I'm back from the state relief-stores agency. It is renewing its packing halls and will tender a framework for palletizing robot arms. Other public stores may order on the same contract, so plan for 300 a year.

The work: relief goods go onto 1,200 × 1,000 mm pallets on the floor, left and right of the robot. Pallet centres are 2.0 m from its swivel axis, and stacks reach 1.7 m. The arm must carry 160 kg at the tool flange and reach 3.1 m from that axis, since sack tools come later. With the arm they want an air gripper for four upright packs, each 1 kg and 60 mm thick, at 200 × 176 mm centres. Loads must stay level, also in a power cut, and return within ±1 mm.

Speed: at least 120°/s at the arm's joints and 270°/s at the tool. The swivel needs at least 320° in all.

Safety: staff change the left pallet while the robot serves the right one, 90° to 150° right of its front. If it strays with the left gate open, it must stop before the front centre line.

Given interfaces: eight M20 floor anchors at x ±320, y ±270 and x ±270, y ±320 mm; tools with M10 bolts on a 125 mm circle and a 63 mm spigot; 200 V three-phase and 6 bar air. Our usual cabinet stands beside it.

The halls are dusty, 0 to 40 °C, and work two shifts. Their hoists lift 2,000 kg. The agency's own fitters do repairs, so bearings and seals they renew must be dealers' sizes that can be bought by quotation.

Lowest price wins: aim for €48,000 works cost without the cabinet.

We have turning, milling, grinding, sheet metal and welding in house, and regular suppliers for castings, forgings, mouldings, extrusions, springs, gears and heat treatment.

**Design reasoning**

**Two pallets, one arm**

The anchors fix one machine between two pallets. A portal would span both, but it needs a beam over 5 m long and new foundations, so I take a jointed arm on a swivel.

The shoulder lies 190 mm ahead of the swivel axis and 840 mm up. The lower arm is 1,150 mm, the forearm 1,720 mm, and the tool axis hangs 150 mm ahead of the wrist. With the elbow opened to 153°, shoulder to wrist is √(1,150² + 1,720² − 2·1,150·1,720·cos 153°) = 2,794 mm, so the reach is 3,134 mm.

The stack's top is the other test. The gripper ends 422 mm below the wrist pivot. A 1.7 m stack with 100 mm to clear therefore puts the pivot at 2.22 m. At that height the tool covers radii from 1.31 to 2.69 m. The pallet's near edge is at 1.5 m and its far corner at √(2.5² + 0.6²) = 2.57 m.

**Level without a motor**

A six-axis arm could keep the load level, but that takes two more motors and reducers at the far end, and the price won't bear them. I use two parallelograms instead. A rear rod runs from the turntable to a lever at the elbow, and a front rod from that lever to the wrist housing. The flange then stays level by geometry, powered or not, and four drives are enough.

The front rod is a 30 mm bar with a 2 mm pitch at one end and 3.5 mm at the other. One turn changes its length by 1.5 mm, which sets the level without taking it off its pins.

The forearm's drive could sit at the elbow. Its motor and reducer weigh about 92 kg, and at 1.15 m they would add 1.0 kN m to the lower arm's load. I put it at the shoulder, opposite the lower arm's drive, and pull the forearm's tail through a crank and a rear link, both on 475 mm. The link is solid cast steel, 82 mm thick and about 160 kg, so it also counterbalances the forearm by 160 × 9.81 × 0.475 = 0.7 kN m. The two shoulder drives become identical: same motor, reducer and cover.

**What the shoulder must hold**

Each shoulder motor gives 35 N m. Through 159:1 at 80% that is 4,450 N m, with a 12,250 N m peak. The forearm asks about 2,800 N m at level, nearly all of it payload (160 × 9.81 × 1.72 = 2,700).

The lower arm, laid level, asks an estimated 6,900 N m, which is too much. A counterweight giving 4,800 N m at half a metre would weigh 980 kg and break the hoist limit. I use two spring cans beside the arm instead. Each holds two packs of nested coils in series, 28.8 N/mm together. With the arm level they are compressed 414 mm in all and pull 11.9 kN on a 201 mm lever, so the pair gives 4.8 kN m. That leaves 2.1 kN m at level, about 2.5 at the worst angle near 60° forward, and 2.4 leaning 45° back.

Sixteen M16 bolts on a 170 mm circle hold each hub. At 110 kN each and 0.15 friction they carry 22 kN m. The link's pull, estimated at 21 kN in work and 12,250 / 0.475 = 26 kN at the drive's peak, would tilt both reducers, so a shaft in the crank's hub runs in a 22216 bearing in the arm's hub and closes the force between them. I still estimate 10,000 N m of tilt at the swivel's peak, against 11,000 allowed. That margin is thin, and the swivel's brake nearly uses it up: 5,000 at rest + 5,000 × 9.2 / 7.84 = 10,900. A crash into the swivel's end stop, at 100 kN × 0.32 m = 32 kN m, would go far over it: 5,000 + 5,000 × 32 / 7.84 = 25,400.

**The swivel and its open gate**

The leads must pass up the middle, so the swivel has a hollow reducer with its motor beside the axis, driving through 27 and 97 teeth. The ratio is 128:1 overall. The reducer limits it to 3,130 N m rated and 7,840 peak. With full load at full reach I estimate 8.3 kJ at 140°/s, an inertia of 2,780 kg m². The peak torque reaches full speed in 0.9 s.

A fixed stop with two crash dampers would leave under 300° of travel. A lug on the gear case therefore pushes a sliding dog along a track in the base, which gives ±180°. The dampers crush once, at 100 kN over 90 mm. That is 9 kJ, and they are then replaced. It covers the 8.3 kJ, but a motor still driving at its peak adds 7.84 × 0.09 / 0.32 = 2.2 kJ. The dampers must take 10.5 kJ, or a switch must cut servo power before them.

For the gate, a safety switch senses a steel band on the turntable's rim, only from 81° to 155° right. If the arm leaves that arc, servo power drops and the brake stops it: 8.3 kJ / (72 × 128 N m) = 52°, plus 14° of delay. It ends 15° short of the centre line. A broken wire stops it too. Guarding the right gate would need a second switch.

**Tool and gripper**

The tool motor gives 225 N m through 89:1, with a 675 N m peak. A 160 kg block 0.8 m square has 17 kg m², so it reaches speed in about 0.13 s. A rotary union on top feeds hoses down the hollow axis. Four bought air grippers hang from an aluminium plate. A unit's 12 N m, shared by two jaws of 94 mm, presses each pad with about 60 N. At 0.3 friction the pair holds 36 N, against a 10 N pack.

**Making 300 a year**

At this volume sand castings pay for their patterns, while die-casting tools of this size would not. Base, turntable, lower arm, crank and forearm root are ductile iron with 1° of draft on most walls, cored where they are hollow, and machined only where something fits. Paired bearing seats are ground in line.

The forearm beam and wrist housing are A356-T6. Iron would weigh 2.7 times as much, out where it costs most torque. Static stress in the beam's box at 660 mm from the elbow is 210 × 9.81 × 1.06 m / 170 cm³ = 13 MPa.

Pins, spacers and caps are turned. Flat covers are laser-cut sheet. Gear flanks are ground, and springs shot peened, outside.

Linkage pivots have tapered bearings back to back (32010, with 32014 and the lever's 32914 at the elbow), preloaded by shims or a faced spacer, behind lip seals and with grease nipples. Rods and cans run on 22206 bearings.

**Leads**

Twelve leads rise through an 82 mm liner. At least 0.61 m of each lies loose between a clamp in the base and one on the deck, so half a turn twists them 180 / 0.61 = 295° per metre, of 360 allowed. The wrist's leads climb inside the lower arm and forearm. The connector plate comes 140 mm off while wired.

**Order of assembly**

Base, swivel reducer and gear case come first, then the turntable and the lower arm with its drive. The lever and forearm go into the fork, followed by crank and link, wrist and front rod. The cans are closed in a guarded press, jacked to length and hung with the arm upright. Leads and gripper come last. The shoulder drives come off from outside the cheeks; for the swivel reducer the turntable must be lifted.

**Against the brief**

- Payload: met at rest, where every drive's load is inside its rating; the shoulder reducers' tilt at the swivel's peak is to be tested, and worked out for its brake and dampers from the final masses. Above 11,000 N m, as in a crash into the end stop, their maker must agree, or the frame must grow.
- Reach: met, 3,134 mm.
- Pallets and stack: met at the near edge and the far corner, at the floor too (1.23 and 2.27 m from shoulder to wrist).
- Level load: met by the rods. Each shoulder brake holds 72 × 159 = 11.4 kN m in a power cut.
- ±1 mm: to be tested.
- Speeds: met, 136°/s or more at the joints (120°/s at the swivel with the left gate open) and 305°/s at the tool.
- Swivel: met, 360°.
- Gate: missed, for want of a safety-rated speed limit. With the rated load 15° are in hand by calculation; stopping is to be tested. The brake then puts 72 × 128 = 9.2 kN m on the reducer, over its 7.84 kN m peak, which its maker must allow for emergency stops, as the motor's must the brake's 8.3 kJ a stop. A load half over the rating adds 80 × 3.134² = 786 kg m² and would use nearly all of the 15°. That is too little between an arm and people, so while the left gate is open the controller runs the swivel at 120°/s. Its amplifier must also cut servo power at 125°/s by a safety-rated limit, which our usual cabinet and the motor's encoder may not support: their makers' data must show that they do, or another pair has to be chosen. With the limit and that overload the stop takes 52 × (2,780 + 786) / 2,780 × (125 / 140)² + 12.5 = 66° and leaves 15°.
- Anchors, tool pattern, supply: met, with eight 22 mm holes as given, M10 on 125 mm round a 63 mm bore, 200 V motors and 6 bar grippers.
- Mass: estimated at 1,620 kg with gripper, to be weighed. The castings could run a tenth over and still pass.
- Dust and temperature: bearings and gears are sealed; to be tested.
- Two shifts: not shown. The springs' fatigue, at about 300 to 670 MPa, the life of reducers and bearings and the motors' heating have to be worked out.
- Dealers' sizes: met for the linkage's bearings and seals. Reducers are exchanged whole.
- Packs: met, with units at 200 × 176 mm and pads that close from about 62 mm when parallel.
- Gripper's hold: to be tested on real packs, and in a power cut, when it must keep hold of them. The valves therefore grip when unpowered, and a non-return valve in each block's inlet traps the air if the supply fails, with a hand vent so that fitters can release it; how long that holds is to be tested.
- Cost: not costed; it must be set against the €48,000 before release. Four drives instead of six, three equal main motors, twin shoulder drives and sand castings serve it.

I accept two limits: the forearm stops at 90° below level, and the controller must keep the elbow between 32° and 153°.

The swivel's safety-rated speed limit is not yet in the model that follows, nor are stronger dampers or a switch before them. The limit holds up the release, since the agency's staff work beside the moving arm.

design.py (build123d, millimetres) builds the pieces and their assembly, and ends with product, the parts list, where each made piece names the folder of its shop programs. Its other words: bodies: what moves as one, the first standing still; joins: how the copies of a body hold; joints: a tree, each at 0 in the pose drawn; stops: copies that meet at the end of a range; loops: pins that close a linkage; couples: gears, screws, belts and cables; followers: pushed along until they touch; springs: their two ends; cables: drawn only; order: each copy with the way it comes from, and how far; show: about six seconds of the product at work; stands: false if it is held, hung or bolted down; mounted: what a wall, door or bench holds; pushed: stays until it is moved on; yearly: how many are made in a year; spec: the ratings, loads, sizes and flows of such a product; drives: what moves each axis; tools: tool points with their payload; unit: two parts of one bought reducer or screw; tolerances: datums, sizes and fits that matter, by piece. Part 1 of 6:

FILE: design.py
"""Four-axis palletizing robot, 160 kg payload, 3.1 m reach, with a four-unit air gripper.

Each link is built with x along it and z along its pivots, toward the near side. Castings are built
by a function that takes the machining stock, so that the foundry's shape comes from the same sizes.
"""

import math
from functools import cache
from typing import NamedTuple

from build123d import *


UP, DOWN = (0, 0, 1), (0, 0, -1)
HUB = "hub"  # marks a point of an outline as the centre of a round end
DRAFT = 1
LEAD_IN = 0.8
EDGE_BREAK, CAST_BEVEL = 0.5, 1.5  # cut on edges that a hand meets, and cast round the faces that are milled
G_EIGHTH, G_QUARTER = 9.73, 13.16  # pipe threads G 1/8 and G 1/4, ISO 228
PITCH = {3: 0.5, 4: 0.7, 5: 0.8, 6: 1, 8: 1.25, 10: 1.5, 12: 1.75, G_EIGHTH: 0.907, G_QUARTER: 1.337, 16: 2, 18: 1, 20: 2.5, 22: 1.5, 24: 2, 25: 1.5, 30: 2}
CLEARANCE = {3: 3.4, 4: 4.5, 5: 5.5, 6: 6.6, 8: 9, 10: 11, 12: 13.5, 16: 17.5}
HEAD = {3: 5.5, 4: 7, 5: 8.5, 6: 10, 8: 13, 10: 16, 12: 18, 16: 24}
KEY = {3: 2.5, 4: 3, 5: 4, 6: 5, 8: 6, 10: 8, 12: 10, 16: 14}
PRESS, TURNED_PRESS, SEAT, HOUSING = 0.04, 0.09, 0.015, 0.03  # interference of ground spigots, of turned bushes, of inner rings (k6, shut in along the axis) and of pressed outer rings
SLIP, PIN_PLAY = 0.06, 0.03  # play of spigots and bushes, and of ground pins that are pushed in by hand (g6)
PIN_PRESS = 0.02  # interference of a diamond pin's shank (p6), which must not turn
O_DEPTH = 0.77  # depth of an O-ring's groove, in cords


def polar(radius, angle, about=(0, 0)):
    return (about[0] + radius * math.cos(math.radians(angle)), about[1] + radius * math.sin(math.radians(angle)))


def circle_of(count, pcd, start=0, about=(0, 0)):
    return [polar(pcd / 2, start + 360 * k / count, about) for k in range(count)]


def grid_of(xs, ys):
    return [(x, y) for x in xs for y in ys]


def around(centres, offsets):
    return [(x + u, y + v) for x, y in centres for u, v in offsets]


def rectangle(x0, x1, y0, y1, r):
    return [(x0, y0, r), (x1, y0, r), (x1, y1, r), (x0, y1, r)]


def on_rim(radius, y, r, side=-1):
    """A round corner at height y that runs into a rim of that radius."""
    return (side * math.sqrt((radius - r + 0.3) ** 2 - y * y), y, r, HUB)


# ---- Axes and links
SHOULDER = (190, 840)
ARM, ARM_ANGLE = 1150, 91
FOREARM, FOREARM_ANGLE = 1720, -49.5
CRANK, CRANK_ANGLE = 475, 137
LEVER_FRONT, LEVER_REAR = polar(395, 54), polar(320, 156)
TOOL_OFFSET = 150
BASE_ANGLE, GRIPPER_ANGLE = 45, -37
ELBOW = polar(ARM, ARM_ANGLE, SHOULDER)
WRIST = polar(FOREARM, FOREARM_ANGLE, ELBOW)
CRANK_PIN = polar(CRANK, CRANK_ANGLE, SHOULDER)
TAIL_PIN = polar(CRANK, CRANK_ANGLE, ELBOW)
TAIL = polar(CRANK, CRANK_ANGLE - FOREARM_ANGLE)
ANCHOR = (SHOULDER[0] + LEVER_REAR[0], SHOULDER[1] + LEVER_REAR[1])
FRONT_ROD_Y, REAR_ROD_Y, CAN_Y = 40, 126, 360  # planes of the rods and the cans
CAN_LOW, CAN_HIGH = 205, ARM - 140  # balancer pins: over the shoulder, and along the arm
LOW_PIN, HIGH_PIN = polar(CAN_LOW, 90, SHOULDER), polar(CAN_HIGH, ARM_ANGLE, SHOULDER)
CAN_ANGLE = math.degrees(math.atan2(HIGH_PIN[1] - LOW_PIN[1], HIGH_PIN[0] - LOW_PIN[0]))
ARM_BACK, ARM_FORWARD, FOREARM_DOWN, FOREARM_UP = 45, 90, -90, 15.5  # the ends of travel, from upright and from level

# Each axis is homed with 6 mm pins in two reamed holes that line up; for arm and crank: radius, angle on the link, and the link's angle there
HOME_D, SWIVEL_HOME = 6, (360, 0)
ARM_HOME, CRANK_HOME, TOOL_HOME = (197, 20, 130), (210, 13, CRANK_ANGLE - FOREARM_ANGLE), 15

# ---- Base
FOOT_HALF, FOOT_R, FOOT_TOP, SOLE = 360, 115, 30, 4
FOOT_PADS, FOOT_PAD_D = circle_of(4, 790, 45), 130
ANCHOR_HOLES = grid_of((-320, 320), (-270, 270)) + grid_of((-270, 270), (-320, 320))
LOCATING_HOLES = grid_of((-295, 295), (-295, 295))
DRUM_D, DRUM_TOP, DRUM_WALL, BASE_FLOOR = 744, 312, 14, 20
BOX_END, BOX_HALF, BOX_BOTTOM, BOX_TOP, BOX_WALL = -531, 165, 12, 218, 11
BOX_BLEND, RATING_PLATE, RATING_PLATE_AT = 120, (100, 36, 0.8), (-461, 186)
PEDESTAL_D, PEDESTAL_TOP, PEDESTAL_UNDER = 336, 125, 90
RIBS, RIB_TOP, DRAINS = (-135, -90, -45, 0, 45, 90, 135), 116, circle_of(8, 540, 22.5)
DRAIN_ANGLE, GREASE_DRAIN, DRAIN_PIPE = 60, (62, 105), (216, 8, 12)  # from the swivel's lowest grease room (radius, height) out through the drum: the pipe's shank, hexagon and tip
# The swivel's stop: a lug on the gear case takes a dog along a track in the drum's front, and 3 degrees past a half turn either way the dog meets a crash damper
TRACK_R, TRACK_FLOOR, TRACK_ARC, SHELF_T, KERB = 320, 206, 71, 16, (12, 15)
GUIDE_W, GUIDE_ARC, DOG_PLAY = 60, 44, 0.2  # the track's middle is milled for the dog's foot
DOG_W, DOG_ARC, DOG_TOP, DOG_FINGER, SWIVEL_LUG = 64, 12, 277, (232, 224, 5.5), (270, 222, 6)  # finger and lug: the radius of the tip, the underside, half the angle
DOG_TRAVEL = DOG_FINGER[2] + SWIVEL_LUG[2] + 3
# With 160 kg at full reach and speed the swivel carries 8.3 kJ. A damper takes 100 kN over 90 mm, 9 kJ, which is 16 degrees
DAMPER, DAMPER_FOOT, DAMPER_AXIS, DAMPER_SLANT, ABUTMENT = (50, 150), (26, 57), 32, 14.5, 34
PANEL_T, PANEL_HALF, PANEL_MID = 4, (160, 100), 115
PANEL_SCREWS = grid_of((-149, 149), (-88, 0, 88))
SOCKETS, SOCKET_CUT, SOCKET_SCREWS = [(-108, -8), (-50, -8), (8, -8)], (36, 112), grid_of((-16, 16), (-65, 65))
ROUND_SOCKETS, AIR_INLETS = [(66, 8), (112, 8)], [(66, -48), (112, -48)]
BOARD_AT, BOARD, BOARD_HOLES, STANDOFF = (87, 52), (84, 40, 1.6), grid_of((-38, 38), (-16, 16)), 8
BOARD_PLUGS, ENCODER_PLUG_Y, BATTERY_PLUG_Y = (-24, -8, 8, 24), 11, 8
BATTERY_AT, BATTERY_EAR, BATTERY_SCREWS = (-446, 0), 3, [(0, -38), (0, 38)]  # on the box, under the hood
ROOF_HOLE, EARTH_STUD, LUG_T = (-486, 0), (89, -20), 1  # the earth screw lies under the hole
HOOD = [(-424, -118, 14), (-424, 118, 14), (-462, 118, 22), (-524, 12, 30), (-524, -12, 30), (-462, -118, 22)]
HOOD_ROOM = [(-431, -111, 8), (-431, 111, 8), (-458, 111, 16), (-517, 10, 24), (-517, -10, 24), (-458, -111, 16)]
HOOD_FOOT = [(-405, -146, 14), (-405, 146, 14), (-458, 146, 20), (-529, 16, 24), (-529, -16, 24), (-458, -146, 20)]
HOOD_TOP, HOOD_FLANGE, HOOD_SCREWS = 356, 8, grid_of((-440,), (-132, 132))
HOOD_SPOT = (13, 1.5)  # the screws' spot faces
HOOD_CROWN = (-440, 300)  # the domed top: its highest place along x, and its radius
HOOD_SIGHTS = [((-445, -8, HOOD_TOP), DOWN), ((-486, -75, 301), (*polar(1, 30), 0))]  # for the switch's lamp
# The switch is sure to be on within 6.5 mm of steel and off beyond 11.6; the band passes at 4 and the bare rim at 19
SWITCH_Z, SWITCH_GAP, SWITCH_LENGTH, SWITCH_NUT_X = 329, 4, 55, -433.2

# ---- Harness
# Each lead's place in the tube (x, y) and its diameter: the power leads lie closest to the axis, the thin ones in the notches between them
LANES = {name: (*polar(radius, angle), d) for name, radius, angle, d in (
    ("forearm power", 13, 0, 20), ("air 1", 25, 34, 8), ("valve signals", 21, 60, 8), ("wrist encoder", 25, 86, 8),
    ("lower arm power", 13, 120, 20), ("lower arm encoder", 25, 154, 8), ("user signals", 21, 180, 8), ("wrist power", 25, 206, 10),
    ("swivel power", 13, 240, 20), ("forearm encoder", 25, 274, 8), ("swivel encoder", 21, 300, 8), ("air 2", 25, 326, 8))}
TRACKS = {"wrist power": 22, "wrist encoder": 11, "valve signals": 0, "air 1": -11, "air 2": -22}  # side by side, through the arms
LANE_Z, LANE_BEND, BASE_CLAMP_X, BASE_CLAMP_H = 52, -67, -235, 63
CABLE_WAY, WEAR_PLATE, WEAR_T = 88, rectangle(BASE_CLAMP_X - 14, 30, -78, 78, 12), 3  # half the width of the pedestal's window, and the plate that the leads slide on
TWIST_BOW, SERVICE_BOW = {20: 32, 10: 44, 8: 44}, 192  # how far a lead of each size bows aside under the pedestal, and how high the power leads rise behind the connector plate
CLAMP_HALF, CLAMP_SCREWS = 48, [(0, -40), (0, 40)]
ARM_CLAMP_AT, ARM_CLAMP_H, ENTRY_T = (140, -24, -2), 16, 12
FORK_CLAMP_AT, FORK_CLAMP_SEAT, SHAFT_LOOP = (845, 0), 139, 78
DECK_CLAMP_AT, DECK_CLAMP_SEAT, DECK_CLAMP_H = (-22, -15, 492), -76, 86  # the bundle's middle, beside the swivel motor's plug box and under the crank's sweep
BRACKET_T, BRACKET_BEND, BRACKET_END, BRACKET_SCREWS = 6, 8, -126, grid_of((-110,), (DECK_CLAMP_AT[1] - 32, DECK_CLAMP_AT[1] + 32))
BRACKET_TOP, BRACKET_HALF = DECK_CLAMP_AT[2] + 12, CLAMP_HALF + 2
LINER_BORE = 82

# ---- Swivel drive
SWIVEL_FACE, SWIVEL_FLANGE, SWIVEL_TOP = 120, (170, 200), 221
SWIVEL_NOSE_D, SWIVEL_CASE_D, SWIVEL_FLANGE_D = 290, 394, 440
SWIVEL_RATIO, CARRIER_O, CASE_O = 35.6, (177, 3), (397, 3)
CARRIER_BOLTS, CARRIER_SEAT, CARRIER_DOWEL = circle_of(12, 240, 15), 203, (120, 0)
CASE_PATTERN, CASE_SEAT, CASE_DOWEL = circle_of(16, 420, 11.25), 288, (-210, 0)
SWIVEL_SEAL, SWIVEL_SEAL_Z, SWIVEL_BEARINGS = (290, 320, 12), 129, (142, 195)
CASE_BOLTS = CASE_PATTERN[:-1]  # the last place lies under the motor
TUBE_D, TUBE_BORE, TUBE_TOP = 100, 88, 318
MODULE, GEAR_TEETH, PINION_TEETH, BACKLASH = 2.5, 97, 27, 0.12
GEAR_Z, GEAR_WIDTH, GEAR_BORE, GEAR_SCREWS = 243, 25, 125, circle_of(6, 152)
PINION_Z, PINION_WIDTH, PINION_LENGTH, PINION_HUB, PINION_WASHER = 239, 30, 73, 56, (46, 6)
MESH_ANGLE = -18
SWIVEL_MOTOR = polar(MODULE * (GEAR_TEETH + PINION_TEETH) / 2, MESH_ANGLE)
CASE_D, CASE_TOP, CASE_UNDER, CASE_RING, CASE_SKIRT_D = 640, 305, 280, 550, 452
SWIVEL_PAD, CASE_PORTS = 319, [(-155, -40), (130, 100)]
DECK_BOLTS = [polar(298, a + b) for a in (0, 90, 180, 270) for b in (-22.5, 0, 22.5)]
DECK_DOWELS, DECK_WASHER, DECK_SPOT = circle_of(2, 596, 101), (17, 28, 2.5), (29, 2)

# ---- Turntable
DECK_D, DECK_TOP, DECK_UNDER, DECK_SEAT = 810, 350, 320, 332
DECK_MID = (DECK_TOP + DECK_UNDER) / 2
DECK_OPENING = [(-70, -150, 30), (250, -150, 20), (250, 58, 20), (-70, 58, 30)]
DECK_POCKET = [(-150, 236, 14), (150, 236, 14), (142, 296, 20), (0, 334, 200), (-142, 296, 20)]
DECK_CLAMPS = [(-362, 0), (-200, 60), (215, 110), *grid_of((140,), (-345, 345)), *grid_of((-70,), (-365, 365))]
CHEEK_IN, CHEEK_OUT, RING_D, RING_FACE = 150, 198, 356, 225
CHEEK_FRONT = [(-138, DECK_SEAT, 12), (352, DECK_SEAT, 12), (356, 684, 20), (426, 690, 14), (428, 800, 40), (398, 868, 60), (*SHOULDER, 185, HUB)]
NEAR_CHEEK = CHEEK_FRONT + [(-2, 812, 6), (-132, 806, 20)]
FAR_CHEEK = CHEEK_FRONT + [(10, 965, 80), (*ANCHOR, 50, HUB), (-132, 806, 120)]
CHEEK_POCKET, CHEEK_WEB = [(-100, 385, 30), (296, 385, 30), (296, 625, 30), (40, 640, 60), (-100, 690, 30)], 18
CHEEK_BOSSES, CHEEK_BOSS_TOP = grid_of((-25, 238), (480, 567)), 203
LUGS, LUG_Y = [(-90, 806, 36), (398, 796, 29)], 234  # x, the eye bolt's seat, half width
LUG_PAD = (42, 2)  # the seat is a milled pad
GLAND_AT, GLAND_HOLE = (20, 716), 46
CHEEK_GUSSET, CHEEK_TAPS, PLINTH_TAP = [(300, 420, 3), (338, 388, 3), (349, 429, 3)], [(-27, 748), (-27, 768), (34, 560)], (-74, 423)
DUCT = [(-130, -212, 16), (-130, 204, 8), (-162, 204, 8), (-162, 290, 16), on_rim(404, 240, 50), (0, 0, 404, HUB), on_rim(404, -172, 40)]
DUCT_ROOM = [(-120, -150, 8), (-120, 150, 8), (-180, 150, 12), (-180, 272, 16), on_rim(386, 240, 32), (0, 0, 386, HUB), on_rim(386, -170, 22), (-160, -192, 16), (-160, -150, 12)]
DUCT_TOP, COVER_T = 468, 3
DUCT_COVER = [(-208, -207, 10), (-208, 285, 10), on_rim(399, 240, 45), (0, 0, 399, HUB), on_rim(399, -172, 35)]
DUCT_SCREWS = [(-226, -200), (-308, -200), polar(393, 180), polar(393, 150), (-226, 279)]
JUNCTION_AT, JUNCTION_SCREWS = (-282, 60), [(0, -50), (0, 50)]
SIDE_COVER = [(-215, 218, 12), on_rim(394, 232, 14, 1), (0, 0, 394, HUB), on_rim(394, 282, 16)]
FAR_COVER = [(-156, 218, 12), *SIDE_COVER[1:3], on_rim(394, 352, 16)]
SIDE_SCREWS, FAR_SCREWS = [(-196, 250), (15, 372), (232, 248)], [(-135, 335), (15, 372), (232, 248)]
SIDE_PLUG, SIDE_PLUG_D = (17, 320), 22
BREAST, BREAST_TOP, BREAST_STOPS = (316, 340), 690, [(328, 80), (328, -68)]  # for the lower arm and for the crank's heel
LANDING, LANDING_TOP = (-25, 96), 378  # for the crank's horn
# The red band is steel only over the arc that the zone switch must sense; a plastic end carries it on at either side
BAND_T, BAND_H, BAND_START, BAND_ARC, BAND_END_ARC = 15, 26, -99, 74, 33
BAND_R, BAND_SUNK = DECK_D / 2 + 0.05, 0.3  # the screws' heads lie under its face
BAND_SCREWS, BAND_END_SCREWS = [BAND_START + 4 + (BAND_ARC - 8) * k / 3 for k in range(4)], (4, BAND_END_ARC - 4)
BAND_ENDS = (BAND_START - BAND_END_ARC, BAND_START + BAND_ARC)

# ---- Shoulder drives, from the middle plane outward
HUB_FACE, HUB_PILOT, HUB_PATTERN = 146, 110, circle_of(18, 170)
# At each reducer's case and carrier a pilot centres, at the deck and the forearm's joint a dowel; one diamond pin clocks, and the bolts' friction carries the load
CLOCKING_PIN = (12, 14, 10)  # diameter, shank, head
HUB_BOLTS, HUB_DOWEL_AT, HUB_DOWEL = HUB_PATTERN[1:9] + HUB_PATTERN[10:], HUB_PATTERN[0], (16, 20)
HUB_ROOM, HUB_LIP = 124, 14
# A shaft in the crank's hub runs in a bearing in the arm's hub, so that the rear link's pull closes between the two and does not tilt the reducers
CENTRE_BEARING, CENTRE_Z, CENTRE_NECK, CENTRE_SEAT = (80, 140, 33), -41.5, 92, 57
CENTRE_CORE, CENTRE_RELIEF = 102, (78, 118)
REDUCER_D, REDUCER_FLANGE_D, REDUCER_FLANGE, REDUCER_END, HUB_SEAT = 284, 325, 255, 271, 253
SHOULDER_RATIO, RING_PCD = 159, 304
RING_BOLTS, RING_SEAT = circle_of(16, RING_PCD, 11.25), 283
RING_DOWEL_AT, COVER_O = (RING_PCD / 2, 0), (271, 3)
COVER_D, COVER_RIM, COVER_PLATE, COVER_DOME, MOTOR_FACE = 350, 228, 285, 293, 310
COVER_PORTS = [(45, -112), (-45, 112)]  # grease goes in below and out above
MOTOR_SQUARE, MOTOR_PILOT, MOTOR_FLANGE, MOTOR_PCD = 180, 114.3, 18, 200
MOTOR_BODY, MOTOR_BRAKE, MOTOR_END, SHAFT_D, SHAFT_LENGTH, MOTOR_PLUG = 205, 255, 300, 35, 79, 75
MOTOR_BOLTS = circle_of(4, MOTOR_PCD, 45)
MOTOR_O, O_GROOVE = (114, 3), (122.3, 2.3)
SHAFT_KEY = (10, 8, 50, -40)  # width, height, length, middle


# ---- Pivots

class Pivot(NamedTuple):
    """One side of a fork. The bearings stand back to back: washers on the pin's ends clamp cones, shims, spacers and eye, and tie the fork's ears together."""
    bearing: tuple
    seal: tuple
    lip: float  # the bore behind the seal
    spacer: tuple  # the diameter that meets the cone, and the length
    cage: float  # room between seal and cup
    washer: float
    sunk: float  # the bearing, under the fork's face
    cap: tuple
    screws: tuple  # the cap's: size and pitch circle

    @property
    def inner(self):
        """From the eye's face to the bearing."""
        return self.spacer[1] + SHIM

    @property
    def outer(self):
        return self.inner + self.bearing[2]

    @property
    def face(self):
        return self.outer + self.sunk


SHIM, CAP_SPIGOT, PIN_WASHER_T = 1, 3, 10  # the shims are chosen for the preload
SMALL = Pivot((50, 80, 20), (58, 72, 8), 64, (56, 24), 4, 62, 10, (114, 12), (8, 96))
LARGE = Pivot((70, 110, 25), (80, 100, 10), 88, (78, 26), 5, 85, 4, (168, 16), (10, 140))
LEVER_BEARING, LEVER_SEAL, LEVER_BORE, LEVER_RING, LEVER_SPACER = (70, 100, 20), (80, 110, 10), 93, 13, 12
EYE_BEARING, TUBE_SEAL = (30, 62, 20), (100, 120, 10)
ROD_CAP, ROD_PCD = (84, 6), 74
LINK_EYE, NOSE_EYE, ROOT_EYE = 38, 62, 102  # half widths
LEVER_EYE = ROOT_EYE + 2 * (LEVER_RING + LEVER_BEARING[2]) + LEVER_SPACER
FORK_FACE, WRIST_FACE, NEAR_EAR, FAR_EAR = LINK_EYE + SMALL.face, NOSE_EYE + SMALL.face, ROOT_EYE + LARGE.face, LEVER_EYE + LARGE.face
STUB_D, STUB_DEPTH, STUB_STANDOFF, STUB_THREAD, STUB_CORE, STUB_SOLID = 32, 13, 20, 31, 33, 62  # a boss is cored, but solid where the screw goes
EYE_HALF, EYE_SHOULDER, EYE_BORE = 18, 54, EYE_BEARING[1] - HOUSING
CAN_PAD = CAN_Y - STUB_STANDOFF

# ---- Lower arm: x, front, rear, far, near
ARM_ROWS = [(30, -92, 92, -136, -26), (170, -112, 60, -136, -20), (310, -112, 45, -128, 62), (450, -106, 56, -126, 96), (590, -98, 66, -160, 116),
            (730, -90, 72, -214, 144), (870, -84, 76, -224, 149), (1010, -80, 78, -224, 149), (1150, -80, 80, -224, 149)]
ARM_ROOM = [(105, -90, 61, -122, -50), (245, -100, 36, -118, 2), (385, -96, 36, -111, 69), (525, -89, 48, -125, 91), (665, -81, 56, -163, 98), (805, -73, 61, -150, 80)]
ARM_PARTING, ARM_HUB_D, ARM_HUB_IN, EAR_D = -55, 204, -22, 176
CAN_BOSSES = [(1, 94, 130, 3.3), (-1, 92, -205, 4.2)]  # side, diameter and place of the root, draft
THROAT, EAR_GAP = 765, (-186, 111)
ARM_WINDOW = rectangle(185, 300, -78, 22, 30)
ARM_STOP = (205, 80, -70)
BACK_STOP, BACK_STOP_Z = Location((309, 23, 0), 16), -178  # its buffer meets the far cheek when the arm leans back
# The rear link's upper eye meets a buffer on the arm's back when the arms open to 154 degrees; it is solid at 156, over a degree before the castings meet
OPEN_STOP, OPEN_PAD, OPEN_BUFFER = (700, 75), 26, (48, 25)
CROSS_WALL, CROSS_WALL_T, CROSS_BLEND = (-81, 59, -161, 96), 14, 8  # in the column, under that buffer
CROSS_WINDOW_D, CROSS_WINDOWS = 70, [(0, 48), (-10, -85)]
ARM_CLAMPS = [(400, -20), *grid_of((830, 930), (-36, 36))]  # tooling holes

# ---- Crank and rear link
TINE = (47, 90)
CRANK_PARTING, CRANK_HUB_D = -70, 216
TINE_END = [(200, 0, 60), (350, -2, 150), (CRANK, 0, 60, HUB), (534, 156, 10), (412, 131, 60)]
NEAR_TINE = [(0, 0, 104, HUB), *TINE_END, (215, 133, 200)]
FAR_TINE = [(122, 105, 30), (186, 14, 20), (350, 10, 150), *TINE_END[2:4], (415, 150, 20), (368, 205, 40), (286, 294, 16), (205, 280, 100), (92, 196, 24)]
CRANK_WEB = [(235, 24, 10), (265, 24, 10), (265, 96, 20), (400, 96, 10), (400, 124, 10), (235, 124, 14)]
HORN_ROOT, HORN_ANGLE, HORN_LENGTH, HORN_D = (316, 216), 68, 102, 66
CRANK_CLAMPS = [(440, 95), (205, 66)]  # tooling holes
CRANK_RIB = rectangle(349, 407, 59, 71, 5)
HEEL = [(30, -109, 10), (174, -109, 6), (174, -84, 20), (30, 96, 10)]  # as it stands with the forearm plumb
BUFFER = (60, 40)  # urethane in a steel pot, which is solid after 4 mm
LINK_HALF = 41
LINK = [(0, 0, 58, HUB), (160, -10, 300), (268, 17, 300), (430, 20, 70), (505, 92, 260), (600, 136, 300), (735, 156, 420), (872, 134, 260), (ARM, 0, 58, HUB),
        (1112, 98, 20), (1108, 180, 18), (985, 180, 80), (810, 284, 800), (570, 346, 900), (120, 346, 130), (42, 215, 150), (36, 88, 10)]
LINK_STEPS = [((36, 91), (149, -14)), ((1060, 1), (1111, 97))]
LINK_PADS, LINK_PAD_WIDTH, LINK_PAD_HALF = [(166, 170), (550, 90), (984, 20)], 52, 35  # x and inner end of the pads for trim weights
LINK_TAPS = [(166, 180), (166, 265), (550, 165), (550, 285)]
LIFTING_HOLE = (1082, 152)
LINK_CLAMPS = [(330, 120), (800, 215)]  # tooling holes

# ---- Forearm
ROOT_HALF, ROOT_WALL, JOINT_X = 90, 11, 440  # width and wall
ROOT = [(*TAIL, 58, HUB), (-388, -70, 20), (-338, -99, 16), (-290, -73, 16), (-272, -30, 25), (-80, -30, 30), (0, 0, 70, HUB), (82, -24, 30),
        (JOINT_X - 6, -24, 13), (JOINT_X - 6, 183, 13), (-371, 183, 30), (-520, 122, 14)]
ROOT_ROOM = [(-378, -18, 14), (-78, -18, 8), (-62, 60, 50), (62, 60, 50), (80, -12, 8), (408, -12, 14), (408, 171, 14), (-366, 171, 20), (-378, 165, 8)]
ROOT_SLOT = -396
ROOT_RELIEF = (rectangle(-362, -278, 150, 205, 8), -66)  # the front rod's eye dips into it if the forearm overruns
ROOT_FLANGE, ROOT_PORT = rectangle(410, JOINT_X + 20, -34, 190, 8), rectangle(380, 520, 12, 140, 10)
ROOT_ENTRY = Location((115, -27, 0))  # where the leads go in
ROOT_PAD = [(-400, 4, 10), (-237, 18, 10), (-237, 150, 10), (-400, 150, 10)]
ROOT_EYE_BOLT = (-272, 98)
ROOT_CLAMPS = [(-500, 108), (-369, 115), (364, 128)]  # tooling holes
JOINT_HALF, JOINT_T, JOINT_WASHER = 97, 22, (13, 30, 6)
JOINT_SPOT = (52, 20, 2)  # the washers' milled seats: length, width, depth
JOINT_BOLTS, JOINT_DOWELS = grid_of((-10, 75, 160), (-80, 80)), [(18, 80), (134, -80)]
BEAM_HALF, BEAM_WALL = 59, 9
BEAM = [(JOINT_X + 2, -24, 22), (660, 10, 300), (FOREARM, 0, 58, HUB), (FOREARM - 30, 68, 40), (660, 142, 300), (JOINT_X + 2, 172, 22)]
BEAM_ROOM = [(400, 8, 8), (660, 21, 300), (1672, -44, 14), (1672, 58, 14), (660, 132, 300), (400, 146, 8)]
BEAM_RIBS, RIB_END, NOSE_D = (37, 114), 650, 80
HATCHES, HATCH_SCREWS = [((560, -21), 0), ((1020, -26), -3.7), ((1590, -63), -3.7)], grid_of((-56, 56), (-24, 24))
BEAM_ENTRY = Location((1645, 74.5, 0), 176)  # where the leads come out
BEAM_CLAMPS = [(760, 70), (1480, 24)]  # tooling holes

# ---- Levelling
LEVER_PLATE = (-180, -149)
LEVER = [(0, 0, 80, HUB), (*LEVER_FRONT, 48, HUB), (-10, 266, 400), (*LEVER_REAR, 46, HUB), (-250, 74, 14), (-84, -14, 14)]
LEVER_POCKET = [(-10, 98, 20), (70, 105, 20), (140, 205, 14), (125, 270, 14), (-5, 228, 400), (-225, 146, 14), (-225, 106, 12), (-100, 56, 20)]
LEVER_CLAMPS = [(-130, 135), (60, 190)]  # tooling holes
LEVER_NOSE = [(162, 190, 12), (*LEVER_FRONT, 46, HUB), (160, 322, 12)]
FRONT_ROD_D, EYE_D, EYE_SHANK, EYE_NECK, ROD_ENGAGED, NUT = 30, 90, 130, 46, 45, (46, 15)
# The front rod's ends have the fine and the coarse pitch, so a turn of it changes the pins' distance by 1.5 mm; the shop cuts no left-hand thread
ROD_PITCHES = (PITCH[FRONT_ROD_D], 3.5)
ROD_FLATS, ROD_FLATS_AT = (24, 30), 110  # across and long, and from the wrist's end
REAR_ROD_D, REAR_ROD_WALL, REAR_EYE_D, REAR_EYE_FLAT = 34, 4, 114, 47
REAR_SPIGOT, WELD_BEVEL = (25.7, 8), 3  # the spigot centres the tube and backs its weld

# ---- Balancer, from the upper pin downward
CAN_D, CAN_WALL, CAN_RIM_D = 232, 5, 242
LID_UNDER, CAN_END, RING_END, PLATE_END = -76, -690, -712, -730
RING_BORE, END_SCREWS = 200, circle_of(4, 221, 45)
CAN_PLUG_Z, CAN_PLUG_D, CAN_NIPPLE_Z = -168, 25, -329
DRAWBAR_D, DRAWBAR_EYE, DRAWBAR_SHANK, DRAWBAR_THREAD = 45, 62, 56, 24
COLLAR, JACK_SCREWS, EYE_LOCK, PISTON_NUT = (68, 10), [(0, -52), (0, 52)], (47, 33), (46, 30)
DRAWBAR_END = CAN_LOW - CAN_HIGH + DRAWBAR_EYE + COLLAR[1]
PISTON, STROKE = (-118, -100), 230
BUSH_D, BUSH_FLANGE, BUSH_ENDS, BUSH_BOSS = 55, (68, 6), (-717, -575), (80, 26)
WIPER, END_NIPPLE, END_WAY = (45, 60, 7), (-48, 0), (-720, 25)  # grease goes by a slanted way (height in the bore, angle) to the room between wiper and bush
GUIDE_T, GUIDE_HUBS = 14, (28, 40)
SPRING_SEAT = RING_END + 4
OUTER_STEP, INNER_STEP = (158, 6), (125, 16)  # two steps on each seat centre the two coils
SPRING_FITTED, SPRING_FREE = (PISTON[0] - SPRING_SEAT - GUIDE_T) / 2, 382
OUTER_SPRING, INNER_SPRING = (196, 18, 5.25), (155, 14, 6.5)  # outside, wire, active coils
INNER_FITTED, INNER_FREE = SPRING_FITTED - 2 * OUTER_STEP[1], SPRING_FREE - 2 * OUTER_STEP[1]

# ---- Wrist, from its pivot
WRIST_HALF, WRIST_WALL, WRIST_FLOOR, WRIST_PARTING = 120, 10, -160, -82
WRIST_SIDE = [(0, 0, 60, HUB), (38, -108, 30), (38, WRIST_FLOOR + 4, 12), (258, WRIST_FLOOR + 4, 12), (256, -62, 12), (220, -30, 70), (216, 60, 300), (232, 206, 12), (110, 208, 12)]
WRIST_ROOM = [(72, -128, 10), (246, -128, 10), (246, -70, 10), (208, -36, 70), (204, 60, 300), (218, 197, 10), (100, 197, 10), (72, 160, 20)]
WRIST_MOUTH = [(-100, -122, 10), (100, -122, 10), (112, 230, 10), (-100, 230, 10)]
WRIST_WINDOW, WRIST_GAP = rectangle(180, 300, -45, 130, 20), NOSE_EYE + 9
WRIST_BAND, WRIST_BOSS = (rectangle(41, 256, WRIST_FLOOR + 7, -104, 8), 3), ((182, 238, 40), 34)
WRIST_EAR = [(130, 195, 10), (226, 195, 10), (*LEVER_FRONT, 44, HUB), (160, 270, 60)]
WRIST_BORE = 140
WRIST_FEET, WRIST_FOOT_D = [(42, 90), (194, 176)], 26  # tooling feet, level with the band
WRIST_CLAMPS = [*WRIST_FEET, *grid_of((90, 228), (-116,))]  # tooling holes
# The gripper's leads hang in a bight beside the motor, from the forearm's frame to a clamp on the far wall: its place, half length and screws
WRIST_CLAMP_AT, WRIST_CLAMP_HALF, WRIST_CLAMP_SCREWS = (168, 100), 30, [(0, -23), (0, 23)]
BIGHT_TOP, BIGHT = (88, -6), (92, -85)
T_PLATE_D, T_PLATE, T_SPIGOT = 200, 14, 6
T_FLANGE_D, T_CASE_D, T_FLANGE, T_CASE_END, T_FACE = 190, 156, -192, -222, -228
T_BOLTS, T_RATIO = circle_of(8, 175, 22.5), 89
T_PILOT, T_MOTOR_BOLTS, T_SHAFT, T_HOLLOW = 95, circle_of(4, 115, 45), (40, 40), 26
T_TUBE, T_TUBE_TOP, T_LANES = (21, 24), 76, circle_of(3, 11, 30)  # the gripper's leads run down the axis, in a guard tube
T_SLEEVE_D, T_LOCK_Z, T_CASE_O, T_MOTOR_O = 52, -14, (158, 2), (95, 1.5)
T_SEAT = WRIST_FLOOR + T_SPIGOT
T_GREASE = (-165.5, -208)  # the reducer's outlet and inlet, on the far side
T_SEAL = (128, 144, 7)  # closes the reducer's grease room underneath
UNION, UNION_SCREWS, UNION_PORTS, UNION_LOCK_Z = (48, 62), [(0, -28), (0, 28)], circle_of(3, 24, 30), 9  # rotary union on the encoder
FLANGE_D, FLANGE_T, FLANGE_BORE = 160, 18, 63
FLANGE_PATTERN, FLANGE_BOLTS, FLANGE_KEY = circle_of(12, 125), circle_of(8, 88, 22.5), (44, 0)  # the pattern holds the six holes of ISO 9409-1-125-6-M10
FLANGE_TAPS, FLANGE_DOWELS = FLANGE_PATTERN[1:6] + FLANGE_PATTERN[7:], FLANGE_PATTERN[::6]
FLANGE_FACE = T_FACE - FLANGE_T

# ---- Gripper, from the tool flange
GRIP_HUB_T, GRIP_PLATE, GRIP_PLATE_T = 12, (340, 240), 10
GRIP_UNDER = -GRIP_HUB_T - GRIP_PLATE_T
UNITS, UNIT_SCREWS = grid_of((-100, 100), (-88, 88)), grid_of((-36, 36), (-16, 16))
UNIT_HALF, JAW_PIVOT, JAW_TIP = 28, (25, -44), (50, -122)
SIDE_PLATE, SIDE_PLATE_Z, SIDE_PLATE_HOLES = (42, 72, 5), -80, (-16, 16)
PAD = (38, 40, 32)
VALVE_X, VALVE_SCREWS = 185, grid_of((-27,), (-25, 25))
VALVE_PORT, NON_RETURN = (-35, -8, -28), (14, 16, 12)  # a block's air inlet, and the non-return valve in it: its hexagon across and long, and its hose port
UNIT_PORTS = [(-12, 0), (12, 0)]


# ---- Sketches and features that many pieces share

def tangents(circles):
    """The straight from each circle (x, y, signed radius) to the next."""
    runs = []
    for (ax, ay, ar), (bx, by, br) in zip(circles, circles[1:] + circles[:1]):
        heading = math.atan2(by - ay, bx - ax) - math.asin((br - ar) / math.hypot(bx - ax, by - ay))
        way, left = Vector(math.cos(heading), math.sin(heading)), Vector(-math.sin(heading), math.cos(heading))
        runs.append((Vector(ax, ay) - left * ar, Vector(bx, by) - left * br, way, left))
    return runs


def outline(path, inset=0.0):
    """A face bounded, counter-clockwise, by rounded corners (x, y, r) and round ends (x, y, r, HUB)."""
    runs = tangents([(p[0], p[1], p[2] if HUB in p else 0) for p in path])
    circles = []
    for p, before, after in zip(path, runs[-1:] + runs, runs):
        radius = p[2] if HUB in p else math.copysign(p[2], before[2].cross(after[2]).Z)
        centre = Vector(p[:2]) + (Vector() if HUB in p else (before[3] + after[3]) * (radius / (1 + before[3].dot(after[3]))))
        circles.append((centre.X, centre.Y, radius - inset))
    runs, edges = tangents(circles), []
    for run, after in zip(runs, runs[1:] + runs[:1]):
        edges += [Edge.make_line(run[0], run[1]), Edge.make_tangent_arc(run[1], run[2], after[0])]
    return Face(Wire(edges))


def slab(path, z0, z1, parting=0.0, edge=0.0, draft=DRAFT):
    """An outline extruded from z0 to z1, with draft away from the parting and rounded outer edges."""
    start = min(max(parting, z0), z1)
    face = Plane.XY.offset(start) * outline(path, abs(start - parting) * math.tan(math.radians(draft)))
    with BuildPart() as body:
        for end in (z0, z1):
            if end != start:
                extrude(face if end > start else -face, amount=abs(end - start), taper=draft)
        if edge:
            fillet([e for end in (z0, z1) if end != start for e in body.edges().filter_by_position(Axis.Z, end - 0.01, end + 0.01)], edge)
    return body.part


def boss(at, d, z0, z1, draft=DRAFT):
    """A round boss, d across at z0, that narrows toward z1."""
    plane = Plane((*at, z0), z_dir=UP if z1 > z0 else DOWN)
    height = abs(z1 - z0)
    return Solid.make_cone(d / 2, d / 2 - height * math.tan(math.radians(draft)), height, plane) if draft else Solid.make_cylinder(d / 2, height, plane)


def barrel(at, d, z0, z1, parting=0.0):
    """A round body across the parting, where it is d across."""
    return boss(at, d, parting, z0).fuse(boss(at, d, parting, z1))


def bevel(at, d, z0, z1, draft=DRAFT):
    """What a bevel takes from the edge of a boss that is faced at z1; it runs on through the machining stock."""
    r, over = d / 2 - abs(z1 - z0) * math.tan(math.radians(draft)), 5
    profile = [(r - CAST_BEVEL - over, over), (r + 0.5, -CAST_BEVEL - 0.5), (r + 0.5, over)]
    return Plane((*at, z1), z_dir=UP if z1 > z0 else DOWN) * Solid.revolve(half_section(profile), 360, Axis.Z)


def block(x0, x1, y0, y1, z0, z1):
    return Solid.make_box(x1 - x0, y1 - y0, z1 - z0, Plane((x0, y0, z0)))


def section(x, y0, y1, z0, z1, parting, corner):
    """A box section across x with round corners, whose sides lean in from the parting."""
    halves = []
    for z, ways in ((z1, (y1, y0)), (z0, (y0, y1))):
        rise, inward = math.copysign(1, z - parting), math.copysign(1, ways[1] - ways[0])
        lean = abs(z - parting) * math.tan(math.radians(1.5 * DRAFT))
        side = [(0, parting), (lean / 2, (parting + z) / 2), (lean, z - rise * corner * 1.2), (lean, z), (lean + corner * 1.2, z), ((y1 - y0) / 3, z)]
        poles = [(x, ways[0] + inward * u, v) for u, v in side] + [(x, ways[1] - inward * u, v) for u, v in side[::-1]]
        halves.append(Edge.make_bspline(poles, [0] * 4 + list(range(1, 9)) + [9] * 4, 3))
    return Wire(halves)


def sector(inner, outer, start, arc, z0, z1):
    """Part of a ring about the z axis."""
    return Solid.revolve(Rot(0, 0, start) * half_section([(inner, z0), (outer, z0), (outer, z1), (inner, z1)]), arc, Axis.Z)


def wedge(inner, outer, half_angle):
    """An outline on +x whose sides point at the z axis."""
    slope = math.tan(math.radians(half_angle))
    return [(x, side * x * slope, 5) for x, side in ((inner, -1), (outer, -1), (outer, 1), (inner, 1))]


def column(rows, parting, corner):
    """A smooth beam along x through evenly spaced rows (x, y0, y1, z0, z1)."""
    eased = [rows[0], *(tuple(u + (v - u) * t for u, v in zip(a, b)) for a, b in zip(rows, rows[1:]) for t in (0.25, 0.75)), rows[-1]]
    return Solid.make_loft([section(*row, parting, corner) for row in eased])


def chamfered(profile):
    """The corners (r, z) of a turned profile, in which a third number breaks that corner."""
    corners = []
    for before, p, after in zip(profile[-1:] + profile, profile, profile[1:] + profile[:1]):
        for q in (before, after) if len(p) > 2 else ():
            share = p[2] / math.dist(p[:2], q[:2])
            corners.append((p[0] + (q[0] - p[0]) * share, p[1] + (q[1] - p[1]) * share))
        corners += [p] * (len(p) == 2)
    return corners


def half_section(profile):
    return Face(Wire.make_polygon([(r, 0, z) for r, z in chamfered(profile)]))


def sleeve(bore, outside, z0, z1, edge=0.5):
    return [(bore / 2, z0, edge), (outside / 2, z0, edge), (outside / 2, z1, edge), (bore / 2, z1, edge)]


def tooth_outline(teeth):
    """Involute teeth of 20 degrees, the first on +x."""
    pitch_r = MODULE * teeth / 2
    base_r, root_r, tip_r = pitch_r * math.cos(math.radians(20)), pitch_r - 1.25 * MODULE, pitch_r + MODULE
    involute = lambda r: math.tan(math.acos(base_r / r)) - math.acos(base_r / r)
    half = lambda r: math.degrees((math.pi * MODULE / 2 - BACKLASH) / (2 * pitch_r) + involute(pitch_r) - involute(max(r, base_r)))
    radii, edges = (root_r, (root_r + tip_r) / 2, tip_r), []
    for middle in (360 * k / teeth for k in range(teeth)):
        rising, falling = [polar(r, middle - half(r)) for r in radii], [polar(r, middle + half(r)) for r in radii[::-1]]
        edges += [Edge.make_three_point_arc(*rising), Edge.make_line(rising[2], falling[0]), Edge.make_three_point_arc(*falling),
                  Edge.make_line(falling[2], polar(root_r, middle + 360 / teeth - half(root_r)))]
    return Face(Wire(edges))


class Bore(NamedTuple):
    """A machined hole: "drill", "countersunk", "ream", "tap" (d is the thread's size), "sink" (a flat counterbore) or "seat" (a fitting one, with a lead-in)."""
    kind: str
    at: tuple
    along: tuple
    d: float
    depth: float
    through: bool = True
    other_pitch: float = 0

    @property
    def pitch(self):
        return self.other_pitch or PITCH.get(self.d, 0)

    @property
    def lead(self):
        """The width of the cone at its mouth."""
        return {"ream": LEAD_IN, "seat": LEAD_IN, "countersunk": 0.56 * self.d}.get(self.kind, 0)

    @property
    def drill(self):
        return {"tap": round(self.d - self.pitch + 0.001, 1), "ream": self.d - 0.3}.get(self.kind, self.d)

    @property
    def drilled_depth(self):
        return self.depth + (0 if self.through else 3 * self.pitch if self.kind == "tap" else 0.5 if self.kind == "ream" else 0)


def bores(kind, d, depth, points, level, along=DOWN, through=True):
    """Holes at points of the plane that lies at level across their direction."""
    axis = [abs(v) for v in along].index(1)
    return [Bore(kind, (*p[:axis], level, *p[axis:]), along, d, depth, through) for p in points]


def cutters(holes):
    """What the holes take away, drill points and lead-ins included."""
    solids = []
    for h in holes:
        r, lead = h.d / 2, h.lead
        profile = [(0, -1), (r + lead, -1)] + [(r + lead, 0), (r, lead)] * (lead > 0)
        if h.through:
            profile += [(r, h.depth - lead), (r + lead, h.depth), (r + lead, h.depth + 1), (0, h.depth + 1)] if h.kind == "ream" else [(r, h.depth), (0, h.depth)]
        else:
            profile += [(r, h.depth)] + [(h.drill / 2, h.depth), (h.drill / 2, h.drilled_depth)] * (h.kind != "drill") + [(0, h.drilled_depth + 0.3 * h.drill)]
        solids.append(Plane(h.at, z_dir=h.along) * Solid.revolve(half_section(profile), 360, Axis.Z))
    return solids


def threads_of(holes):
    return [{"male": False, "d": h.d, "pitch": h.pitch, "from": h.at, "to": tuple(Vector(h.at) + Vector(h.along) * h.depth)} for h in holes if h.kind == "tap"]


def male_thread(d, z0, z1, pitch=None):
    return {"male": True, "d": d, "pitch": pitch or PITCH[d], "from": (0, 0, z0), "to": (0, 0, z1)}


def radial(kind, d, depth, radius, angle, z, through=True):
    """A hole toward the z axis."""
    return [Bore(kind, (*polar(radius, angle), z), (*polar(-1, angle), 0), d, depth, through)]


def cap_taps(pivot, at, near, far, start=45):
    """Tapped holes for a pair of pivot caps."""
    size, points = pivot.screws[0], circle_of(4, pivot.screws[1], start, at)
    return bores("tap", size, 2 * size + 4, points, near, through=False) + bores("tap", size, 2 * size + 4, points, far, UP, False)


def fork_seats(pivot, at, near, far):
    """For each ear, from its face inward, the cup's seat and the seal's."""
    depth = pivot.face - pivot.inner
    return [[*bores("seat", pivot.bearing[1] - HOUSING, depth, [at], face, (0, 0, -side)),
             *bores("seat", pivot.seal[1], pivot.cage + pivot.seal[2], [at], face - side * depth, (0, 0, -side))] for side, face in ((1, near), (-1, far))]


def stepped(seats):
    """What the steps of one bore take away."""
    first, *others = cutters(seats)
    return first.fuse(*others)


def clamp_holes(points, near, far, depth):
    """Tooling holes for the screws of the machining plate, drilled from both sides."""
    return bores("drill", 9, depth, points, near) + bores("drill", 9, depth, points, far, UP)


def stub_seat(at, level, along, thickness=None):
    """A stub pin's seat, and the thread under it, which goes through a wall of that thickness."""
    floor = level + STUB_DEPTH * sum(along)
    return bores("seat", STUB_D, STUB_DEPTH, [at], level, along) + bores("tap", 12, thickness - STUB_DEPTH if thickness else STUB_THREAD, [at], floor, along, bool(thickness))


SIDE_VIEW = Plane((0, 0, 0), x_dir=(1, 0, 0), z_dir=(0, -1, 0))
ALONG_X = Plane((0, 0, 0), x_dir=(0, 0, -1), z_dir=(1, 0, 0))


class CableEntry(NamedTuple):
    """A faced pad with a window, for a split cable frame; its frame's -y points out of the wall."""
    frame: Location

    @property
    def face(self):
        return self.frame * Location(SIDE_VIEW)

    def pad(self):
        return self.frame * slab(rectangle(-22, 22, -3, 12, 4), -CLAMP_HALF - 2, CLAMP_HALF + 2)

    def window(self):
        return self.frame * slab(rectangle(-17, 17, -30, 30, 8), -32, 32, 0, 6)

    def facing(self):
        return self.face * block(-25, 25, -CLAMP_HALF - 5, CLAMP_HALF + 5, 0, 10)

    def taps(self):
        return [Bore("tap", tuple((self.face * Pos(*p)).position), tuple(-Plane(self.face).z_dir), 6, 17) for p in CLAMP_SCREWS]


# ---- Base

PANEL_POINTS = [(-u, PANEL_MID + v) for u, v in PANEL_SCREWS]
BASE_CLAMPS = bores("drill", 9, BASE_FLOOR - SOLE + 1, DRAINS, BASE_FLOOR)
BASE_SEATS = bores("seat", SWIVEL_NOSE_D, PEDESTAL_TOP - SWIVEL_FACE, [(0, 0)], PEDESTAL_TOP) + bores("seat", TUBE_D, SWIVEL_FACE - PEDESTAL_UNDER + 1, [(0, 0)], SWIVEL_FACE)
# A damper's frame lies on the track's floor where its nose meets the dog, with x toward its foot
DAMPERS = [Rot(0, 0, s * (DOG_TRAVEL + DOG_ARC)) * Pos(TRACK_R, 0, TRACK_FLOOR) * Rot(0, 0, s * (90 + DAMPER_SLANT)) * Pos(DOG_W / 2, 0, 0) for s in (-1, 1)]
DAMPER_SCREW = (DAMPER[1] - DAMPER_FOOT[0] / 2, 0)
DRAIN_R = PEDESTAL_D / 2 + 0.5
DRAIN_WAYS = [*radial("drill", 14, DRUM_WALL + 4, DRUM_D / 2, DRAIN_ANGLE, GREASE_DRAIN[1]),
              *bores("drill", 8, SWIVEL_FACE - GREASE_DRAIN[1], [polar(GREASE_DRAIN[0], DRAIN_ANGLE)], SWIVEL_FACE, through=False),
              *radial("drill", 8.5, DRAIN_R - GREASE_DRAIN[0], DRAIN_R, DRAIN_ANGLE, GREASE_DRAIN[1], False)]

BASE_HOLES = [*bores("tap", 8, SHELF_T, [tuple((frame * Pos(*DAMPER_SCREW)).position)[:2] for frame in DAMPERS], TRACK_FLOOR),
              *radial("tap", G_QUARTER, 16, DRAIN_R, DRAIN_ANGLE, GREASE_DRAIN[1], False),
              *bores("ream", 12, 14, [CARRIER_DOWEL], SWIVEL_FACE, through=False), *bores("ream", HOME_D, 12, [SWIVEL_HOME], DRUM_TOP, through=False),
              *bores("drill", 22, FOOT_TOP + 1, ANCHOR_HOLES, FOOT_TOP), *bores("ream", 20, FOOT_TOP, LOCATING_HOLES, FOOT_TOP),
              *bores("tap", 16, SWIVEL_FACE - PEDESTAL_UNDER, CARRIER_BOLTS, SWIVEL_FACE),
              *bores("tap", 6, 12, PANEL_POINTS, BOX_END, (1, 0, 0), False), *bores("tap", 6, BOX_WALL, HOOD_SCREWS, BOX_TOP),
              *bores("tap", 4, BOX_WALL, around([BATTERY_AT], BATTERY_SCREWS), BOX_TOP), *bores("tap", 6, BOX_WALL, [ROOF_HOLE], BOX_BOTTOM, UP),
              *bores("tap", 6, BASE_FLOOR - SOLE, around([(BASE_CLAMP_X, 0)], CLAMP_SCREWS), BASE_FLOOR)]


def box_outline(end, half, drum, blend):
    """The connector box from above; its sides sweep into the drum."""
    r = drum - 0.3
    x, y = -math.sqrt((r + blend) ** 2 - (half + blend) ** 2), half + blend
    corner = x + (blend + 2) * math.tan(math.atan2(-x, y) / 2)
    return [(end, half, 12), (end, -half, 12), (corner, -half, blend - 4), (0, 0, r, HUB), (corner, half, blend - 4)]


def base_body(stock=0):
    with BuildPart() as body:
        add(slab(rectangle(-FOOT_HALF, FOOT_HALF, -FOOT_HALF, FOOT_HALF, FOOT_R), SOLE, FOOT_TOP, BOX_BOTTOM + 4))
        add(barrel((0, 0), DRUM_D, SOLE, DRUM_TOP, BOX_BOTTOM + 4))
        add(slab(box_outline(BOX_END - 20, BOX_HALF, DRUM_D / 2, BOX_BLEND), BOX_BOTTOM, BOX_TOP, BOX_BOTTOM + 4, 3))
        add([boss(p, FOOT_PAD_D, SOLE, -stock) for p in FOOT_PADS])
    return body.part


def stop_track(stock):
    """A shelf on the drum's wall, with a kerb at each side of the dog and an abutment behind each damper."""
    inner, outer, wall, guide = TRACK_R - DOG_W / 2, TRACK_R + DOG_W / 2, DRUM_D / 2 - 5, GUIDE_W / 2 - stock
    with BuildPart() as track:
        add(sector(inner - KERB[0], wall, -TRACK_ARC, 2 * TRACK_ARC, TRACK_FLOOR - SHELF_T, TRACK_FLOOR + KERB[1]))
        add([sector(inner, outer, start, TRACK_ARC - GUIDE_ARC + 1, TRACK_FLOOR, DRUM_TOP) for start in (-TRACK_ARC - 1, GUIDE_ARC)], mode=Mode.SUBTRACT)
        add(sector(TRACK_R - guide, TRACK_R + guide, -GUIDE_ARC - 1, 2 * GUIDE_ARC + 2, TRACK_FLOOR + stock, DRUM_TOP), mode=Mode.SUBTRACT)
        for side, frame in zip((1, -1), DAMPERS):
            add(frame * slab(rectangle(DAMPER[1], DAMPER[1] + ABUTMENT, *sorted((-side * 54, side * 40)), 4), -4, DAMPER_FOOT[1], -4, 0, 0))
    return track.part


def base_room(stock=0):
    """The drum round the pedestal, the connector box and the cable way between them."""
    with BuildPart() as room:
        add(boss((0, 0), DRUM_D - 2 * DRUM_WALL, BASE_FLOOR, DRUM_TOP + 30))
        add(block(BOX_END + 18, -250, BOX_WALL - BOX_HALF + 3, BOX_HALF - BOX_WALL - 3, BOX_BOTTOM + BOX_WALL, BOX_TOP - BOX_WALL))
        fillet(room.edges().filter_by(Axis.X), 8)
        add(slab(box_outline(BOX_END + 60, BOX_HALF - BOX_WALL - 6, DRUM_D / 2 - DRUM_WALL, BOX_BLEND + DRUM_WALL), BOX_BOTTOM + BOX_WALL, BOX_TOP - BOX_WALL, BASE_FLOOR, 8))
        add(boss((0, 0), PEDESTAL_D + 4, SOLE, PEDESTAL_TOP), mode=Mode.SUBTRACT)
        add([Rot(0, 0, a) * slab(rectangle(150, 365, -10, 10, 5), SOLE, RIB_TOP, SOLE, 3) for a in RIBS], mode=Mode.SUBTRACT)
        add(stop_track(stock), mode=Mode.SUBTRACT)
        add(boss((0, 0), PEDESTAL_D - 40, BASE_FLOOR, PEDESTAL_UNDER))
        add(boss((0, 0), TUBE_D - 6, PEDESTAL_UNDER - 5, PEDESTAL_TOP + 10, 0))
        extrude(Plane.YZ.offset(-200) * outline(rectangle(-CABLE_WAY, CABLE_WAY, BASE_FLOOR, PEDESTAL_UNDER, 8)), amount=100)
        add(block(BOX_END - 5, BOX_END + 25, -138, 138, PANEL_MID - 80, PANEL_MID + 80))
        add(slab(rectangle(BOX_END - 70, BOX_END + 10, -BOX_HALF - 20, BOX_HALF + 20, 8), 0, BOX_TOP + 15, BOX_BOTTOM + 4) & block(-700, BOX_END, -300, 300, -10, 300))
        add(boss(ROOF_HOLE, 36, BOX_TOP - 20, BOX_TOP + 14))
    return room.part


def make_base():
    with BuildPart() as base:
        add(base_body())
        add(base_room(), mode=Mode.SUBTRACT)
        for holes in (BASE_SEATS, DRAIN_WAYS[:2], DRAIN_WAYS[2:], BASE_CLAMPS + BASE_HOLES):
            add(cutters(holes), mode=Mode.SUBTRACT)
    return base.part


def dog_outline(width):
    with BuildSketch(Plane.XY.offset(DOG_FINGER[1])) as bar:
        SlotArc(Edge.make_circle(TRACK_R, start_angle=-DOG_ARC, end_angle=DOG_ARC), width)
    return bar.sketch


def dog_casting(stock=0):
    tip, under, half_angle = DOG_FINGER
    with BuildPart() as dog:
        extrude(dog_outline(DOG_W), amount=DOG_TOP - under, dir=UP, taper=DRAFT)
        extrude(dog_outline(DOG_W if stock else GUIDE_W - DOG_PLAY), amount=under - TRACK_FLOOR + stock, dir=DOWN, taper=DRAFT * (stock > 0))
        add(slab(wedge(tip, TRACK_R, half_angle), under, DOG_TOP, under))
    return dog.part


def make_stop_dog():
    """Its milled foot slides in grease between the kerbs, and the gear case over it keeps it there. Its finger reaches over the inner kerb to the lug."""
    return dog_casting()


def wear_plate_blank():
    return cover_blank(WEAR_PLATE, around([(BASE_CLAMP_X, 0)], CLAMP_SCREWS))


def make_wear_plate():
    with BuildPart() as plate:
        extrude(wear_plate_blank(), amount=WEAR_T)
    return plate.part


PANEL_HOLES = [*bores("tap", 4, PANEL_T, around(SOCKETS, SOCKET_SCREWS), PANEL_T), *bores("drill", 6, PANEL_T, [EARTH_STUD], PANEL_T),
               *bores("tap", 25, PANEL_T, ROUND_SOCKETS, PANEL_T), *bores("tap", 22, PANEL_T, AIR_INLETS, PANEL_T),
               *bores("drill", 4.2, PANEL_T, around([BOARD_AT], BOARD_HOLES), PANEL_T)]


def connector_plate_blank():
    with BuildSketch() as blank:
        RectangleRounded(2 * PANEL_HALF[0], 2 * PANEL_HALF[1], 5)
        with Locations(SOCKETS):
            RectangleRounded(*SOCKET_CUT, 2, mode=Mode.SUBTRACT)
        with Locations(PANEL_SCREWS):
            Circle(CLEARANCE[6] / 2, mode=Mode.SUBTRACT)
    return blank.sketch


def make_connector_plate():
    with BuildPart() as plate:
        add(broken_plate(connector_plate_blank(), PANEL_T))
        add(cutters(PANEL_HOLES), mode=Mode.SUBTRACT)
    return plate.part


def make_backup_board():
    """Feeds the four absolute encoders from the battery while the cabinet is off."""
    with BuildPart() as board:
        with BuildSketch():
            Rectangle(*BOARD[:2])
            with Locations(BOARD_HOLES):
                Circle(1.6, mode=Mode.SUBTRACT)
        extrude(amount=BOARD[2])
    return board.part


HOOD_SPOTS = bores("sink", *HOOD_SPOT, HOOD_SCREWS, BOX_TOP + HOOD_FLANGE)
HOOD_HOLES = [*bores("drill", CLEARANCE[6], HOOD_FLANGE + 1, HOOD_SCREWS, BOX_TOP + HOOD_FLANGE), *bores("tap", 18, 12, [(0, SWITCH_Z)], HOOD[0][0], (-1, 0, 0)),
              *(Bore("drill", at, along, 5, 12) for at, along in HOOD_SIGHTS)]


def domed(path, z0, under, edge):
    """An outline raised from z0 to a dome that lies so far under the hood's top."""
    x, radius = HOOD_CROWN
    with BuildPart() as body:
        add(slab(path, z0, HOOD_TOP + 1, z0))
        with Locations(Location((x, 0, HOOD_TOP - radius), (90, 0, 0))):
            Sphere(radius - under, mode=Mode.INTERSECT)
        fillet(body.faces().filter_by(GeomType.SPHERE).edges(), edge)
    return body.part


def hood_room():
    return domed(HOOD_ROOM, BOX_TOP - 1, 7, 3)


def hood_casting():
    with BuildPart() as hood:
        add(domed(HOOD, BOX_TOP, 0, 8))
        add(slab(HOOD_FOOT, BOX_TOP, BOX_TOP + HOOD_FLANGE, BOX_TOP, 2))
        add(hood_room(), mode=Mode.SUBTRACT)
    return hood.part


def make_switch_hood():
    with BuildPart() as hood:
        add(hood_casting())
        for holes in (HOOD_SPOTS, HOOD_HOLES):
            add(cutters(holes), mode=Mode.SUBTRACT)
    return hood.part


# ---- Swivel drive

CABLE_TUBE = [(TUBE_BORE / 2, PEDESTAL_UNDER, 2), ((TUBE_D + TURNED_PRESS) / 2, PEDESTAL_UNDER, 1), ((TUBE_D + TURNED_PRESS) / 2, SWIVEL_FACE), (53, SWIVEL_FACE), (53, SWIVEL_FACE + 8, 0.5),
              (TUBE_D / 2, SWIVEL_FACE + 8), (TUBE_D / 2, TUBE_TOP, 1.5), (TUBE_BORE / 2, TUBE_TOP, 2)]
GEAR_BLANK = sleeve(GEAR_BORE, MODULE * (GEAR_TEETH + 2), 0, GEAR_WIDTH, LEAD_IN)
GEAR_HOLES = bores("drill", CLEARANCE[8], GEAR_WIDTH, GEAR_SCREWS, GEAR_WIDTH)
PINION_BLANK = [(SHAFT_D / 2, 0, LEAD_IN), (MODULE * (PINION_TEETH + 2) / 2, 0, LEAD_IN), (MODULE * (PINION_TEETH + 2) / 2, PINION_WIDTH, LEAD_IN),
                (PINION_HUB / 2, PINION_WIDTH), (PINION_HUB / 2, PINION_LENGTH, LEAD_IN), (SHAFT_D / 2, PINION_LENGTH, LEAD_IN)]
KEYWAY_TOP = SHAFT_D / 2 + 3.3  # DIN 6885


def make_cable_tube():
    with BuildPart() as tube:
        revolve(half_section(CABLE_TUBE), Axis.Z)
    return tube.part


def make_centre_gear():
    with BuildPart() as gear:
        revolve(half_section(GEAR_BLANK), Axis.Z)
        extrude(tooth_outline(GEAR_TEETH), amount=GEAR_WIDTH, dir=UP, mode=Mode.INTERSECT)
        add(cutters(GEAR_HOLES), mode=Mode.SUBTRACT)
    return gear.part
